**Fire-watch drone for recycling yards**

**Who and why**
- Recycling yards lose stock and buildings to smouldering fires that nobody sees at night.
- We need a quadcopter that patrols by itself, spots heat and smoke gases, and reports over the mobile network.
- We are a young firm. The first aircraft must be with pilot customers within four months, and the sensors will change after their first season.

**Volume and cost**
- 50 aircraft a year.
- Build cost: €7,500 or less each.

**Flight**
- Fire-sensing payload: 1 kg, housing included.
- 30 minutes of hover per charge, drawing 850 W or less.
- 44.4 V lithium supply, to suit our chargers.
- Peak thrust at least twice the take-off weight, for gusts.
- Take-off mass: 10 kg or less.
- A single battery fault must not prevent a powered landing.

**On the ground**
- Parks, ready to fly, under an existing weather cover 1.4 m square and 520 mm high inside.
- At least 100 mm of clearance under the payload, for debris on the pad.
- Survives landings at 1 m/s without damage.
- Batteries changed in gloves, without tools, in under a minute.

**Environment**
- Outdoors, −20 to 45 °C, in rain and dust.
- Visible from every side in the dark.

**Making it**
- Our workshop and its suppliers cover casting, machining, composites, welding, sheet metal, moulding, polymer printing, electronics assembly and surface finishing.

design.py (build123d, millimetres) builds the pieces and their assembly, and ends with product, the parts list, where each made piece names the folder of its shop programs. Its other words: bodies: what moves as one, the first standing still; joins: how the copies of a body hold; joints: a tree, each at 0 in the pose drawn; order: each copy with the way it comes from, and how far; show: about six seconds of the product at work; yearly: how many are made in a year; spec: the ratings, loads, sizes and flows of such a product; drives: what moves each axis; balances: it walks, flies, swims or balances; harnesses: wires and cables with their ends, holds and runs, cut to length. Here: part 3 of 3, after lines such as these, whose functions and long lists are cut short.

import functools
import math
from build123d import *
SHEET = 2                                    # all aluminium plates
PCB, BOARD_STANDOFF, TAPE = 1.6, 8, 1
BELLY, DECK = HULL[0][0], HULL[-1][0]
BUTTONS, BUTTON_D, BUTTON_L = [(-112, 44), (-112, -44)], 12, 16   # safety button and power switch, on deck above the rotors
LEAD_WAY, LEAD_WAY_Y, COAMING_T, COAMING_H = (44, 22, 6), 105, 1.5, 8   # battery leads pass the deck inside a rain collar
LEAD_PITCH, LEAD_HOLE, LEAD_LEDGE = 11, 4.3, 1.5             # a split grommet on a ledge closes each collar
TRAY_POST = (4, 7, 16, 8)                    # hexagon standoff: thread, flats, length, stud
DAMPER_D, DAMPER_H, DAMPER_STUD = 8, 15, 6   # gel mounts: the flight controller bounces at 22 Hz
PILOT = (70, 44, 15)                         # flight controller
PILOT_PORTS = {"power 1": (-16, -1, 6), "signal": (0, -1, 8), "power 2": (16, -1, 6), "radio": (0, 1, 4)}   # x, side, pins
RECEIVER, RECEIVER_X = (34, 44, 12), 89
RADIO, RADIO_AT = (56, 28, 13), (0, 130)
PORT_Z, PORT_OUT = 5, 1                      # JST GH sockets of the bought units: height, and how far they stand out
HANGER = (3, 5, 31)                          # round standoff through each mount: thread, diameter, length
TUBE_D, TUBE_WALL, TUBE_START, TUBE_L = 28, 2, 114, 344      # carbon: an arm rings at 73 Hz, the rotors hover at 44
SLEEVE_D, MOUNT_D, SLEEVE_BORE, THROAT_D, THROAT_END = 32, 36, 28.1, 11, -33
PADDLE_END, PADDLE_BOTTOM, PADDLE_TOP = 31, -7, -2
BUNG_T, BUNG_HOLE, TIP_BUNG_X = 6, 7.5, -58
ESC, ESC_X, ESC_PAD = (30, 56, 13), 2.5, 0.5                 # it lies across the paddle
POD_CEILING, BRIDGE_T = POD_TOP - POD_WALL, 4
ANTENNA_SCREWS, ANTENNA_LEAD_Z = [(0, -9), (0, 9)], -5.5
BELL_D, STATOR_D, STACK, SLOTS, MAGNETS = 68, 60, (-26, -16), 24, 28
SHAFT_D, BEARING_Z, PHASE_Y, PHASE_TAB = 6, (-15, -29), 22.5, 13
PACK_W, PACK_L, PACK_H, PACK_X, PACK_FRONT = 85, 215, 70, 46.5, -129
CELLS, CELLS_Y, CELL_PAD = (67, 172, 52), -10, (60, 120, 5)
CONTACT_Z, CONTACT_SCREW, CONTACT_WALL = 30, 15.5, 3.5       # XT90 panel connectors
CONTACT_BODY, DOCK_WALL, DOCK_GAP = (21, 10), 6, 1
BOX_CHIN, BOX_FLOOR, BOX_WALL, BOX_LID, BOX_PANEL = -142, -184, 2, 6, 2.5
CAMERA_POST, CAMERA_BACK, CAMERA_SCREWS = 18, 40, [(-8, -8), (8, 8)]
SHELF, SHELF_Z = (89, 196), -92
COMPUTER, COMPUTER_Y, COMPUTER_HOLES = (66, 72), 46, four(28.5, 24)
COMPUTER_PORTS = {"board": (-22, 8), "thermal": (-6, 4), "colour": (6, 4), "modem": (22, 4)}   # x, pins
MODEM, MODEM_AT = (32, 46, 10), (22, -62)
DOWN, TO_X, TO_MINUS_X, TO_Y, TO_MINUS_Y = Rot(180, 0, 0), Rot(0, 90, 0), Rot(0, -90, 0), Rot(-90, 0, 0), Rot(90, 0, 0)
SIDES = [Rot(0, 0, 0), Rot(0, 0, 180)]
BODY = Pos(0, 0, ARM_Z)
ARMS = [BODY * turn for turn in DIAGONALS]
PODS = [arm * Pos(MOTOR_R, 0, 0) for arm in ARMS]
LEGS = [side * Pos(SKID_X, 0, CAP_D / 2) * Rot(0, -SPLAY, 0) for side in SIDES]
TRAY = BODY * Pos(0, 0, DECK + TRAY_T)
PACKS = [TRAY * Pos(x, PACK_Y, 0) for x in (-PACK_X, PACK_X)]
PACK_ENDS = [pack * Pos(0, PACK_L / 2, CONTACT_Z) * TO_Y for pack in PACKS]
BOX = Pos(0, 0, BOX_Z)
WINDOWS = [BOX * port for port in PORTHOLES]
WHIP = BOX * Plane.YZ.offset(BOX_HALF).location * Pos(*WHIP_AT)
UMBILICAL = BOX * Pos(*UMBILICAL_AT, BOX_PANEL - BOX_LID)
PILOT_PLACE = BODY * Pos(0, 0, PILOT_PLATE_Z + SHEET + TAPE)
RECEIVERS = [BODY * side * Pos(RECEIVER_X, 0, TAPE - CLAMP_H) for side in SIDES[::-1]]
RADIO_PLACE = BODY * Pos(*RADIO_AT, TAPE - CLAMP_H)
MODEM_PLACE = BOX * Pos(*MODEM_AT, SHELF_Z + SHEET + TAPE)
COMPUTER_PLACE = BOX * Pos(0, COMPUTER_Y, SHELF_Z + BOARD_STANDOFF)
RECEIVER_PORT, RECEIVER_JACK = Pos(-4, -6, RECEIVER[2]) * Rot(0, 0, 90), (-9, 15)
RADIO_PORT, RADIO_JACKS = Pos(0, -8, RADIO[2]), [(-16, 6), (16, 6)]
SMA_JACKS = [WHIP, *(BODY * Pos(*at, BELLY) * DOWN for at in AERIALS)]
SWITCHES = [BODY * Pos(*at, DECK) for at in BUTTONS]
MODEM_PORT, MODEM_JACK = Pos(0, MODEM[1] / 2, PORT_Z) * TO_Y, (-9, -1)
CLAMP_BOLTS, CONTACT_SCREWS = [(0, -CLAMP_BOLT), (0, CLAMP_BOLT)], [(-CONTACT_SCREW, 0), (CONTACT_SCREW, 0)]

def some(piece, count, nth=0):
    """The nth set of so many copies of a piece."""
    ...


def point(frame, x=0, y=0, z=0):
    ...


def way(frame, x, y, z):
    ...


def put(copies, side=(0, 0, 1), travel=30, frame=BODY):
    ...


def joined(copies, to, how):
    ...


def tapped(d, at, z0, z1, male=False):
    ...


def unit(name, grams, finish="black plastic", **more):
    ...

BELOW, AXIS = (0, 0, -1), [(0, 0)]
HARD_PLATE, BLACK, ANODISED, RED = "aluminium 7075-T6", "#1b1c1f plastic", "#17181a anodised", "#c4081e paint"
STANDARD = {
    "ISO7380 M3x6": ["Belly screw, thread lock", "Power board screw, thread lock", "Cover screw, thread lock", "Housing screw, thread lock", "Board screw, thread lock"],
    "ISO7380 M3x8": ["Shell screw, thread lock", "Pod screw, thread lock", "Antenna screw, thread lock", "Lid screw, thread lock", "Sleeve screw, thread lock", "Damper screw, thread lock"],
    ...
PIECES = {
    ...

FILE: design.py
    "Controller damper": unit("silicone gel vibration mount 8 x 15, 0.4 N/mm, M3 stud at both ends", 2.5, "blue rubber",
                              threads=tapped(3, AXIS, 0, -DAMPER_STUD, True) + tapped(3, AXIS, DAMPER_H, DAMPER_H + DAMPER_STUD, True)),
    "Payload damper": unit("hollow silicone damping ball for a 12 mm hole, 2.5 N/mm", 2.5, "black rubber", material="silicone"),
    "Payload hanger": unit("round aluminium standoff M3 x 31, tapped through", 1.2, ANODISED, threads=tapped(3, AXIS, 0, HANGER[2])),
    "Catch washer": unit("stainless penny washer 3.2 x 15 x 1", 1.3, "stainless steel"),
    "Tray standoff": unit("stainless hexagon standoff M4 x 16, male and female", 5, "stainless steel",
                          threads=tapped(4, AXIS, 0, -TRAY_POST[3], True) + tapped(4, AXIS, TRAY_POST[2], TRAY_POST[2] - TRAY_POST[3])),
    "Shoulder screw, thread lock": unit("stainless shoulder screw 4 x 5, M3", 1.5, "stainless steel", threads=tapped(3, AXIS, 0, -4, True)),
    "Wing screw": unit("stainless wing screw DIN 316 M4 x 6", 3, "blackened steel", threads=tapped(4, AXIS, 0, -6, True)),
    "Cell block": unit("lithium-ion battery 12S 44.4 V 6 Ah with protection board, 40 A fuse and thermistor", 1080, "silver plastic"),
    "Pack connector": unit("XT90-S anti-spark panel connector, female, 45 A", 12, "yellow plastic", threads=tapped(3, CONTACT_SCREWS, 0, -5)),
    "Tray connector": unit("XT90 angled float-mount panel connector, male, 45 A, with potted AWG12 leads", 12, "yellow plastic"),
    "Sealing washer": {"bought": "NYLON M3"},
    # Type SO4, of hardened 400-series stainless: it clinches into sheet of up to 183 HB, and the lower plate has 150
    "Board standoff": {"bought": "STANDOFF M3x8", "material": "stainless steel 420", "finish": "hardened stainless steel"},
    "Payload socket": unit("Micro-Fit 2x3 panel socket with leads", 3),
    "Germanium window": unit("coated germanium window 20 x 2", 3.3, "#59626b chrome", material="glass"),
    "Glass window": unit("coated glass window 20 x 2", 1.6, "clear", material="glass"),
    "Thermal camera": unit("thermal camera core 640 x 512 with lens, USB 5 V 1.5 W", 38, threads=tapped(2, CAMERA_SCREWS, 0, -5)),
    "Colour camera": unit("colour camera 1920 x 1080 with lens, USB 5 V 1 W", 24, threads=tapped(2, CAMERA_SCREWS, 0, -5)),
    "Computer": unit("embedded AI computer on carrier board with heat sink and fan, 12 V 10 W", 150, "dark grey paint"),
    "Modem": unit("LTE modem, USB 5 V 2.5 W", 22, "grey plastic"),
    "SMA jack": unit("SMA bulkhead jack 1/4-36 with U.FL pigtail", 3, "brass", threads=tapped(6.35, AXIS, -BOX_WALL, 8, True)),
    "SMA nut": unit("SMA bulkhead nut 1/4-36", 0.5, "blackened steel", threads=tapped(6.35, AXIS, 0, 2)),
    "Whip antenna": unit("angled LTE whip antenna with SMA plug", 8, threads=tapped(6.35, AXIS, 3, 8)),
    "Radio antenna": unit("half-wave dipole antenna 868 MHz with SMA plug", 12, threads=tapped(6.35, AXIS, 3, 8)),
    **{name: {"bought": size, "finish": "stainless steel"} if "INSERT" not in size else {"bought": size} for size, names in STANDARD.items() for name in names},
}

PROPELLERS = ["Propeller CCW-1", "Propeller CW-1", "Propeller CCW-2", "Propeller CW-2"]
COVERS = ["Antenna pod cover-1", "Pod cover-1", "Antenna pod cover-2", "Pod cover-2"]
TAPED = [("Flight controller-1", "Controller plate-1")] * 2 + [(u, "Lower plate-1") for u in ("Satellite receiver-1", "Satellite receiver-2", "Radio-1")] + [("Modem-1", "Box deck-1")]
# Under "press" stand the self-clinching standoffs and nuts, and the knurled inserts, which are melted in
# Under "glue" stand the self-adhesive tapes and pads too; panes, bezels, lenses and lead grommets sit in silicone, the skids in epoxy
# A bead of polyurethane adhesive sealant in the grooves and round the corners of each battery case holds its lid between the screws and keeps rain out
# Each arm is squeezed by two pairs of saddle and cap, at 0.8 N m a screw; "clamp" names one-piece collars only
JOINS = [
    *joined(some("Board standoff", 6), "Lower plate-1", "press"), *joined(some("Lead grommet", 4), "Upper shell-1", "glue"),
    *joined(some("Tray insert", 4), "Battery tray-1", "press"), *joined(some("Dock seal", 2), "Battery tray-1", "glue"),
    *joined(some("Deck standoff", 8), "Box deck-1", "press"), *joined(some("Payload nut", 4), "Payload plate-1", "press"),
    *joined(some("Belly insert", 4), "Lower shell-1", "press"), *joined(some("Shell insert", 8), "Upper shell-1", "press"),
    *joined(some("Hood insert", 3), "Hood-1", "press"), *joined(some("Rail nut", 2), "Battery tray-1", "glue"),
    *joined(some("Housing insert", 12), "Sensor housing-1", "press"), *joined(some("Bezel", 2), "Sensor housing-1", "glue"),
    ["Germanium window-1", "Bezel-1", "glue"], ["Glass window-1", "Bezel-2", "glue"], ["Payload socket-1", "Box lid-1", "glue"],
    *[[f"Foam tape-{k + 1}", face, "glue"] for k, faces in enumerate(TAPED) for face in faces],
]
for k in range(4):
    n = k + 1
    JOINS += [[f"Arm dowel-{n}", f"Clamp saddle-{2 * n - 1}", "press"],
              [f"Root grommet-{n}", f"Arm tube-{n}", "press"], [f"Tip grommet-{n}", f"Tube liner-{n}", "press"], *joined(some("Pod insert", 2, k), f"Pod frame-{n}", "press"),
              *joined([f"Motor mount-{n}", f"Speed controller-{n}"], f"Thermal pad-{n}", "glue"), [f"Lamp lens-{n}", COVERS[k], "glue"]]
for k in range(2):
    n = k + 1
    JOINS += [[f"Radome-{n}", f"Antenna pod cover-{n}", "glue"], [f"Cell pad-{n}", f"Battery lid-{n}", "glue"], [f"Leg socket-{n}", f"Leg tube-{n}", "clamp"],
              [f"Battery lid-{n}", f"Battery case-{n}", "glue"],
              *joined(some("Side pad", 2, k), f"Battery case-{n}", "glue"), [f"Tee-{n}", f"Leg tube-{n}", "clamp"], [f"Tee-{n}", f"Skid tube-{n}", "glue"], *joined(some("Skid cap", 2, k), f"Skid tube-{n}", "press")]


def arm_steps(k):
    n, pod, sleeve = k + 1, PODS[k], some("Sleeve screw, thread lock", 4, k)
    antenna = [put(f"Helix antenna-{k // 2 + 1}"), put(some("Antenna screw, thread lock", 2, k // 2), BELOW)] if k % 2 == 0 else []
    radome = [put(f"Radome-{k // 2 + 1}")] if k % 2 == 0 else []
    return [
        {"group": f"pod frame {n}", "steps": [put(f"Pod frame-{n}"), put(some("Pod insert", 2, k)), put(f"Lamp board-{n}", (1, 0, 0), frame=pod), put(some("Lamp screw", 2, k), (1, 0, 0), frame=pod), *antenna]},
        {"group": f"cover {n}", "steps": [put(COVERS[k]), put(f"Lamp lens-{n}", (1, 0, 0), frame=pod), *radome]},
        {"group": f"tube {n}", "steps": [put(f"Tube liner-{n}"), put(f"Tip grommet-{n}", (1, 0, 0), frame=pod), put(f"Arm tube-{n}", (-1, 0, 0), 60, pod), put(f"Root grommet-{n}", (-1, 0, 0), frame=pod),
                                         put(f"Arm seal-{n}", (-1, 0, 0), 110, pod)]},
        {"group": f"arm {n}", "steps": [
            put(f"Motor mount-{n}"), put(f"@tube {n}", (-1, 0, 0), 60, pod), put(sleeve[:2], (0, -1, 0), frame=pod), put(sleeve[2:], (0, 1, 0), frame=pod),
            put([f"Motor stator-{n}", f"Motor winding-{n}", f"Motor rotor-{n}", *some("Bearing outer ring", 2, k), *some("Bearing inner ring", 2, k)], BELOW),
            put(some("Stator screw, thread lock", 4, k)), put(f"Thermal pad-{n}"), put(f"Speed controller-{n}"), put(f"@pod frame {n}"), put(some("Pod screw, thread lock", 4, k), travel=90)]},
    ]


def leg_steps(k):
    n, leg = k + 1, LEGS[k]
    return [
        {"group": f"leg {n}", "steps": [
            put(f"Tee-{n}"), put(f"Skid tube-{n}", (0, 1, 0), 280, leg), put(f"Leg tube-{n}", travel=40, frame=leg), put(f"Pinch screw, thread lock-{n + 2}", (-1, 0, 0), frame=leg),
            put(f"Skid cap-{2 * k + 1}", (0, -1, 0), 40, leg), put(f"Skid cap-{2 * k + 2}", (0, 1, 0), 40, leg)]},
        put(f"@leg {n}", BELOW, 50, leg), put(f"Wing screw-{n}", (1, 0, 0), 10, leg), put(f"Pinch screw, thread lock-{n}", (0, -1, 0), 20, leg),
    ]


def battery_steps(k):
    n = k + 1
    return [
        {"group": f"battery lid {n}", "steps": [put(f"Battery lid-{n}"), put(f"Cell pad-{n}", BELOW)]},
        {"group": f"battery {n}", "steps": [
            put(f"Battery case-{n}"), put(some("Case insert", 4, k)), {"put": [f"Pack connector-{n}"], "path": [[0, -20, 0], [0, 0, 60]]}, put(some("Connector screw, thread lock", 2, k), (0, 1, 0)),
            *[{"put": [pad], "path": [[inward, 0, 0], [0, 0, 70]]} for pad, inward in zip(some("Side pad", 2, k), (10, -10))],
            put(f"Cell block-{n}", travel=70), put(f"@battery lid {n}"), put(some("Case screw, thread lock", 4, k)), {"put": [f"Strap-{n}"], "in_place": "threaded"},
            put(f"Strap fitting-{n}", (0, -1, 0)), put(some("Fitting screw", 5, k), (0, -1, 0)), put(f"Strap anchor-{n}", travel=40), put(some("Anchor screw", 2, k), travel=40)]},
        {"group": f"lock {n}", "steps": [put(f"Lock screw-{n}"), put(f"Lock washer-{n}", (0, 1, 0))]},
        put(f"@battery {n}", (0, -1, 0), 260), put(f"@lock {n}", (0, -1, 0)),
    ]


ORDER = [
    put("Lower plate-1"), put(some("Board standoff", 6), BELOW), put(some("Clamp saddle", 8)), put(some("Saddle screw, thread lock", 16), BELOW), put(some("Arm dowel", 4)),
    put(some("Frame spacer", 4)), put(some("Spacer screw, thread lock", 4), BELOW), put(some("Payload damper", 4)),
    {"group": "lower shell", "steps": [put("Lower shell-1"), put(some("Belly insert", 4)), put(some("SMA jack", 3)[1:], travel=40), put(some("SMA nut", 3)[1:], BELOW), put(some("Shell gasket", 4))]},
    put("@lower shell", BELOW, 50), put(some("Belly screw, thread lock", 4)), put(some("Leg socket", 2), BELOW), put(some("Leg block", 4), travel=50), put(some("Socket screw, thread lock", 4), travel=60),
    {"group": "payload mount", "steps": [put("Payload plate-1"), put(some("Payload nut", 4)), put(some("Payload hanger", 4)), put(some("Damper screw, thread lock", 4, 1), BELOW)]},
    put("@payload mount", BELOW, 60), put(some("Catch washer", 4)), put(some("Damper screw, thread lock", 4)),
    put("Power board-1", travel=50), put(some("Power board screw, thread lock", 2)), put(some("Controller damper", 4)), put([f"Foam tape-{n}" for n in (3, 4, 5)]), put([*some("Satellite receiver", 2), "Radio-1"]),
    put("Controller plate-1"), put(some("Controller nut, thread lock", 4)), put(some("Foam tape", 2)), put("Flight controller-1"),
    *[step for k in range(4) for step in (*arm_steps(k), put(f"@arm {k + 1}", travel=80), put(some("Clamp cap", 2, k)), put(some("Clamp screw, thread lock", 4, k), travel=60))],
    put("Upper plate-1"), put(some("Plate screw, thread lock", 16)), put(some("Block screw, thread lock", 4), travel=80), put(some("Tray standoff", 4)),
    *[put(f"@cover {k + 1}", travel=110) for k in range(4)], put(some("Cover screw, thread lock", 8)),
    {"group": "upper shell", "steps": [put("Upper shell-1"), put(some("Shell insert", 8), BELOW), put(["Safety button-1", "Power switch-1"]), put(some("Button nut", 2), BELOW)]},
    put("@upper shell", travel=60), put(some("Shell screw, thread lock", 8), BELOW, 50),
    {"group": "tray", "steps": [put("Battery tray-1"), put(some("Tray insert", 4), (0, 1, 0)), put(some("Rail nut", 2))]}, put("@tray"), put(some("Tray screw, thread lock", 4)),
    *[put(half) for half in some("Lead grommet", 4)], put(some("Tray connector", 2), (0, 1, 0)), put(some("Shoulder screw, thread lock", 4), (0, 1, 0)), put(some("Dock seal", 2), (0, -1, 0)),
    {"group": "hood", "steps": [put("Hood-1"), put(some("Hood insert", 3), (0, -1, 0)), put("Hood gasket-1", (0, -1, 0))]}, put("@hood", (0, 1, 0), 60), put(some("Hood screw, thread lock", 3), (0, -1, 0)),
    *leg_steps(0), *leg_steps(1),
    *[{"group": f"window {k + 1}", "steps": [put(f"Bezel-{k + 1}"), put(f"{pane} window-1", frame=WINDOWS[k])]} for k, pane in enumerate(("Germanium", "Glass"))],
    *[{"group": f"camera {k + 1}", "steps": [put(f"{kind} camera-1"), put(f"Camera bracket-{k + 1}", frame=WINDOWS[k]), put(some("Camera screw, thread lock", 2, k), frame=WINDOWS[k])]}
      for k, kind in enumerate(("Thermal", "Colour"))],
    {"group": "deck", "steps": [put("Box deck-1"), put(some("Deck standoff", 8), BELOW), put(["Computer-1", "Sensor board-1", "Foam tape-6"]), put(some("Board screw, thread lock", 8), travel=40), put("Modem-1")]},
    {"group": "box lid", "steps": [put("Box lid-1"), put("Payload socket-1")]},

    {"group": "sensor box", "steps": [
        put("Sensor housing-1"), put(some("Housing insert", 2), travel=130, frame=WINDOWS[0]), put(some("Housing insert", 12)[2:], travel=150),
        *[step for k in range(2) for step in (put(f"@window {k + 1}", BELOW, frame=WINDOWS[k]), put(f"@camera {k + 1}", travel=185, frame=WINDOWS[k]), put(some("Housing screw, thread lock", 2, k), travel=150, frame=WINDOWS[k]))],
        put("@deck", travel=100), put(some("Housing screw, thread lock", 4, 1), travel=100),
        {"put": ["SMA jack-1"], "path": [[-30, 0, 0], [0, 0, 80]]}, put("SMA nut-1", (1, 0, 0)), put("Whip antenna-1", (1, 0, 0)),
        put("Box gasket-1"), put("@box lid"), put(some("Sealing washer", 4)), put(some("Lid screw, thread lock", 4))]},
    put("@sensor box", BELOW, 60), put(some("Box screw, thread lock", 4), BELOW, 80), put(some("Radio antenna", 2), BELOW),
    *battery_steps(0), *battery_steps(1),
    put(PROPELLERS, BELOW), put(some("Hub plate", 4), BELOW), put(some("Hub screw, thread lock", 8), BELOW),
]

# Supply and signals
#   44.4 V  two packs, each fused at 40 A inside: XT90, AWG12, XT60 to J1 and J2 of the power board; 19 A in hover, 70 A for seconds
#           each pack has its own shunt, divider and ideal diode, so none charges the other and an empty dock is dead
#           once a pack fails, the flight controller holds the draw from the other to 36 A
#   motors  a soft-starting FET switch, then a 20 A fuse for each arm: J3 to J6 (XT60, 30 A), silicone AWG14 (29 A), speed controller, three AWG18 phases
#           the speed controllers are set to 18 A and 4300 rpm at most, and to coast, as the diodes take no current back; no brake, no encoder
#   5 V     two fused converters of 2.5 A: J11 and J14 to the flight controller's two Pixhawk power ports, each with one pack's current and voltage;
#           either carries the controller, both satellite receivers and the radio (1.3 A)
#   12 V    one fused converter of 2.5 A: fused at 2 A, J13 (Micro-Fit) to the sensor board and the computer, which feeds cameras and modem over USB;
#           fused at 0.5 A, J7 to J10 to the four lamp boards
#   Throttle signals run from the flight controller over J12 and J7 to J10. On J15 the safety button opens the motors' switch and leaves navigation running,
#   and the power switch stops the converters too. Both close to switch off, so that a broken lead stops nothing in flight.
def end(copy, by, frame, at=(0, 0, 0), out=(0, 0, 1), row=(1, 0, 0), **more):
    return {"on": copy, "by": by, "at": point(frame, *at), "out": way(frame, *out), "row": way(frame, *row), **more}


def gh_end(copy, socket, pins=4):
    return end(copy, f"JST GH {pins}", socket, (0, 0, PORT_OUT))


def pilot_end(port):
    x, side, pins = PILOT_PORTS[port]
    return gh_end("Flight controller-1", PILOT_PLACE * Pos(x, side * PILOT[1] / 2, PORT_Z) * Rot(-90 * side, 0, 0), pins)


def computer_end(port):
    x, pins = COMPUTER_PORTS[port]
    return gh_end("Computer-1", COMPUTER_PLACE * Pos(x, -COMPUTER[1] / 2, PCB + 2.7) * TO_MINUS_Y, pins)


def power_end(number):
    return {"board": "Power board-1", "ref": f"J{number}"}


def lead(name, after, a, b, length, points, nets, amps, cover="twisted"):
    """A pin-to-pin lead of fine wires."""
    colours = iter(("white", "green", "yellow", "blue", "orange", "violet", "grey"))
    wires = [[net, f"a.{k + 1}", f"b.{k + 1}", "AWG26 silicone " + ("red" if net[0] == "+" else "black" if net == "GND" else next(colours)), amps if net[0] == "+" or net == "GND" else 0.01]
             for k, net in enumerate(nets)]
    return {"name": name, "after": after, "ends": {"a": a, "b": b}, "runs": [{"via": ["a", length, *points, "b"], "cover": cover}], "wires": wires}


def arm_harnesses(k):
    n, arm, pod, esc_z = k + 1, ARMS[k], PODS[k], PADDLE_TOP + ESC_PAD + ESC[2] / 2
    along = way(arm, 1, 0, 0)
    harness = {
        "name": f"Arm {n}", "after": f"@arm {n}",
        "ends": {"power": {**power_end(2 + n), "fitted_in_place": True}, "signal": {**power_end(6 + n), "fitted_in_place": True},
                 "esc": end(f"Speed controller-{n}", "lead", pod, (ESC_X - ESC[0] / 2, 0, esc_z), (-1, 0, 0), (0, 1, 0), pitch=3.8),
                 "lamp": {"board": f"Lamp board-{n}", "ref": "J1", "out": way(arm, -1, 0, 0)}},
        "holds": {"fork": {"at": point(arm, TUBE_START - 7), "along": along},
                  "root": {"by": f"Root grommet-{n}", "at": point(arm, TUBE_START + BUNG_T / 2), "along": along},
                  "tip": {"by": f"Tip grommet-{n}", "at": point(pod, TIP_BUNG_X + BUNG_T / 2), "along": along}},
        "runs": [["power", 28, "fork"], ["signal", 50, "fork"], ["fork", 10, "root"], {"via": ["root", 334, "tip"], "cover": "twisted"},
                 ["tip", 46, point(pod, THROAT_END, 0, 2), "esc"], ["tip", 95, point(pod, THROAT_END, -2, 4), point(pod, -16, -4.5, 13.5), point(pod, 12, -4, 13), "lamp"]],
        "wires": [[f"VARM{n}", "power.2", "esc.4", "AWG14 silicone red", 11], ["GND", "power.1", "esc.1", "AWG14 silicone black", 11],
                  [f"PWM{n}", "signal.1", "esc.2", "AWG26 silicone white", 0.01], ["GND", "signal.2", "esc.3", "AWG26 silicone black", 0.01],
                  ["+12V_LAMP", "signal.3", "lamp.1", "AWG26 silicone red", 0.03], ["GND", "signal.4", "lamp.2", "AWG26 silicone black", 0.03]]}
    if k % 2 == 0:
        receiver = RECEIVERS[k // 2]
        harness["ends"] |= {"antenna": end(f"Helix antenna-{k // 2 + 1}", "solder", pod, (-2.5, 0, POD_CEILING + ANTENNA_LEAD_Z), (-1, 0, 0), (0, 1, 0)),
                            "receiver": end(f"Satellite receiver-{k // 2 + 1}", "U.FL", receiver, (*RECEIVER_JACK, RECEIVER[2] + PORT_OUT), row=(1, 0.5, 0), exit=way(receiver, -0.5, 1, 0), fitted_in_place=True)}
        harness["runs"] += [["receiver", 65, "fork"], ["tip", 60, point(pod, THROAT_END, 1, 4), "antenna"]]
        harness["cables"] = [{"kind": "coax 1.13", "d": 1.13, "from": "receiver", "to": "antenna", "amps": 0.03}]
    phases = {
        "name": f"Phases {n}", "after": f"Speed controller-{n}",
        "ends": {"esc": end(f"Speed controller-{n}", "solder", pod, (ESC_X - ESC[0] / 2, PHASE_Y, esc_z), (-1, 0, 0), (0, 1, 0), pitch=3),
                 "motor": end(f"Motor stator-{n}", "lead", pod, (-PHASE_TAB / 2, PHASE_Y, PADDLE_BOTTOM - 2), (-1, 0, 0), (0, 1, 0), pitch=3)},
        "runs": [["esc", 29, "motor"]],
        "wires": [[f"{phase}{n}", f"esc.{pin}", f"motor.{pin}", f"AWG18 silicone {colour}", 11] for pin, (phase, colour) in enumerate(zip("UVW", ("yellow", "blue", "orange")), 1)]}
    return [phases, harness]


def battery_harnesses(k):
    n, side = k + 1, 2 * k - 1
    pair = [["GND", "a.1", "b.1", "AWG12 silicone black", 20], [f"VPACK{n}", "a.2", "b.2", "AWG12 silicone red", 20]]
    return [
        {"name": f"Pack {n}", "after": f"Cell block-{n}", "wires": pair, "runs": [["a", 19, "b"]],
         "ends": {"a": end(f"Cell block-{n}", "lead", PACKS[k], (0, CELLS_Y + CELLS[1] / 2, CONTACT_Z), (0, 1, 0), pitch=LEAD_PITCH),
                  "b": end(f"Pack connector-{n}", "solder", PACK_ENDS[k], (0, 0, -CONTACT_WALL - 8), BELOW, pitch=LEAD_PITCH)}},
        {"name": f"Battery lead {n}", "after": "@tray", "wires": pair, "runs": [["a", 85, point(BODY, side * PACK_X, LEAD_WAY_Y, DECK), "b"]],
         "ends": {"a": {**power_end(n), "after": "Controller damper-1"},
                  "b": end(f"Tray connector-{n}", "lead", TRAY, (side * PACK_X, LEAD_WAY_Y, CONTACT_Z - CONTACT_BODY[1] / 2), BELOW, pitch=LEAD_PITCH, after=f"Tray connector-{n}")}},
    ]


USB, LINK = ("+5V", "D-", "D+", "GND"), ("+12V_PAY", "+12V_PAY", "TX", "RX", "GND", "GND")
SIGNALS = ("PWM1", "PWM2", "PWM3", "PWM4", "GND", "TX", "RX", "SAFETY")
HARNESSES = [
    *[harness for k in range(4) for harness in arm_harnesses(k)], *battery_harnesses(0), *battery_harnesses(1),
    *[lead(f"Controller supply {n}", "Flight controller-1", *({**plug, "keyed": "numbered label"} for plug in (power_end(ref), pilot_end(f"power {n}"))),
           70, [point(BODY, PILOT_PORTS[f"power {n}"][0], -72, 2)], (f"+5V_{rail}", f"+5V_{rail}", f"CURRENT{n}", f"VOLTAGE{n}", "GND", "GND"), 0.7) for n, ref, rail in ((1, 11, "A"), (2, 14, "B"))],
    lead("Controller signals", "Flight controller-1", power_end(12), pilot_end("signal"), 70, [point(BODY, 0, -72, 2)], SIGNALS, 0.01),
    lead("Radio lead", "Flight controller-1", pilot_end("radio"), gh_end("Radio-1", RADIO_PLACE * RADIO_PORT), 104, [point(BODY, 0, 70, 10)], ("+5V", "RADIO_TX", "RADIO_RX", "GND"), 0.4),
    {"name": "Switch lead", "after": "Tray standoff-1",
     "ends": {"board": {**power_end(15), "after": "Flight controller-1"}, "safety": end("Safety button-1", "JST PH 2", SWITCHES[0], (0, 0, -BUTTON_L), BELOW),
              "power": end("Power switch-1", "JST PH 3", SWITCHES[1], (0, 0, -BUTTON_L), BELOW)},
     "holds": {"tape": {"by": "tape", "on": "Satellite receiver-1", "at": point(RECEIVERS[0], -10, -17, RECEIVER[2] + 1.6), "along": [-1, 0, 0]}},
     "runs": [["board", 85, point(BODY, -52, 34, 10), "tape"], *[["tape", length, point(BODY, -100, y, -16), name] for name, length, (_, y) in zip(("safety", "power"), (85, 110), BUTTONS)]],
     "wires": [["ENABLE", "board.1", "safety.1", "AWG26 silicone white", 0.01], ["GND", "board.2", "safety.2", "AWG26 silicone black", 0.01],
               ["OFF", "board.3", "power.1", "AWG26 silicone yellow", 0.01], ["OFF_FEED", "board.4", "power.2", "AWG26 silicone red", 0.01]]},
    *[lead(f"Receiver lead {k + 1}", "Flight controller-1", gh_end("Flight controller-1", PILOT_PLACE * side * Pos(PILOT[0] / 2, 0, PORT_Z) * Plane.YZ.location),
           gh_end(f"Satellite receiver-{k + 1}", RECEIVERS[k] * RECEIVER_PORT), 55, [], ("+5V", "CAN_H", "CAN_L", "GND"), 0.2) for k, side in enumerate(SIDES[::-1])],
    lead("Umbilical", "Flight controller-1", power_end(13), end("Payload socket-1", "Micro-Fit 2x3", UMBILICAL, (0, 0, 7)), 120, [point(BODY, 48, -42, 13), point(BODY, 28, -76, 10)], LINK, 0.8),
    lead("Box supply", "@deck", {"board": "Sensor board-1", "ref": "J1"}, end("Payload socket-1", "lead", UMBILICAL, (0, 0, -10), BELOW, pitch=1.6), 125, [point(BOX, -25, -85, -45)], LINK, 0.8),
    lead("Computer lead", "Modem-1", {"board": "Sensor board-1", "ref": "J2"}, computer_end("board"), 48, [], ("+12V", "+12V", "TX", "RX", "SDA", "SCL", "GND", "GND"), 0.8),
    lead("Modem lead", "Modem-1", computer_end("modem"), gh_end("Modem-1", MODEM_PLACE * MODEM_PORT), 42, [], USB, 0.5),
    lead("Thermal camera lead", "@deck", computer_end("thermal"), {**gh_end("Thermal camera-1", WINDOWS[0] * Pos(0, 0, CAMERA_BACK + SHEET)), "after": "@camera 1"}, 80, [point(BOX, -6, -24, SHELF_Z)], USB, 0.3),
    lead("Colour camera lead", "@deck", computer_end("colour"), {**gh_end("Colour camera-1", WINDOWS[1] * Pos(0, 0, CAMERA_BACK + SHEET)), "after": "@camera 2"}, 140,
         [point(BOX, 7, -10, SHELF_Z), point(BOX, 5, 30, SHELF_Z - 22)], USB, 0.2),
    *[{"name": f"Radio aerial {k + 1}", "after": "Radio-1", "runs": [["a", 39, "b"]], "cables": [{"kind": "coax 1.13", "d": 1.13, "from": "a", "to": "b", "amps": 0.05}],
       "ends": {"a": end("Radio-1", "U.FL", RADIO_PLACE, (*RADIO_JACKS[k], RADIO[2] + PORT_OUT), row=(0, 1, 0), exit=[2 * k - 1, 0, 0]),
                "b": end(f"SMA jack-{k + 2}", "lead", SMA_JACKS[k + 1], (0, 0, -8), BELOW)}} for k in range(2)],
    {"name": "Modem aerial", "after": "SMA nut-1", "runs": [["a", 39, "b"]], "cables": [{"kind": "coax 1.13", "d": 1.13, "from": "a", "to": "b", "amps": 0.05}],
     "ends": {"a": end("Modem-1", "U.FL", MODEM_PLACE, (*MODEM_JACK, MODEM[2] + PORT_OUT), row=(0, 1, 0), exit=[1, 0, 0]), "b": end("SMA jack-1", "lead", WHIP, (0, 0, -8), BELOW)}},
]

SPINS = (1, -1, 1, -1)
product = {
    "name": "Fire detection quadcopter drone",
    "yearly": 50,
    "pieces": PIECES,
    "bodies": {"frame": ["Lower plate-1"],
               **{f"rotor {k + 1}": [f"Motor rotor-{k + 1}", *some("Bearing inner ring", 2, k), PROPELLERS[k], f"Hub plate-{k + 1}", *some("Hub screw, thread lock", 2, k)] for k in range(4)}},
    "joins": JOINS,
    "joints": [{"name": f"rotor {k + 1}", "type": "hinge", "on": "frame", "moves": f"rotor {k + 1}", "at": point(PODS[k], z=sum(STACK) / 2), "axis": [0, 0, 1]} for k in range(4)],
    # Direct drive at 0.073 N m/A; the speed controllers hold it to 18 A and 4300 rpm. Hovering takes about 0.61 N m at 2620 rpm.
    "drives": [{"joint": f"rotor {n}", "by": [f"Motor stator-{n}", f"Motor rotor-{n}"], "rated": 0.8, "peak": 1.3, "speed": 4300 * 6} for n in (1, 2, 3, 4)],
    "balances": True,                        # it flies; its 1 kg payload is the sensor box, which is among the pieces
    "harnesses": HARNESSES,
    "order": ORDER,
    "show": [{"move": {f"rotor {k + 1}": 360 * SPINS[k] * turns[k % 2] for k in range(4)}, "seconds": seconds, "steady": True, "light": True}
             for turns, seconds in (((1, 0), 0.8), ((1, 1), 0.8), ((3, 3), 1.2), ((9, 9), 2), ((14, 12), 1.2))],
    "spec": {"grams": 8700, "volts": 44.4, "watts": 850, "run_hours": 0.5, "use": "aircraft, outdoor", "rpm": 2620, "celsius": [-20, 45],
             # Peak thrust, which in flight acts on all four arms at once, against the aircraft's own mass
             "loads": [{"on": f"Motor mount-{k + 1}", "newtons": 45, "way": [0, 0, 1], "at": point(PODS[k], z=PADDLE_BOTTOM)} for k in range(4)]},
}
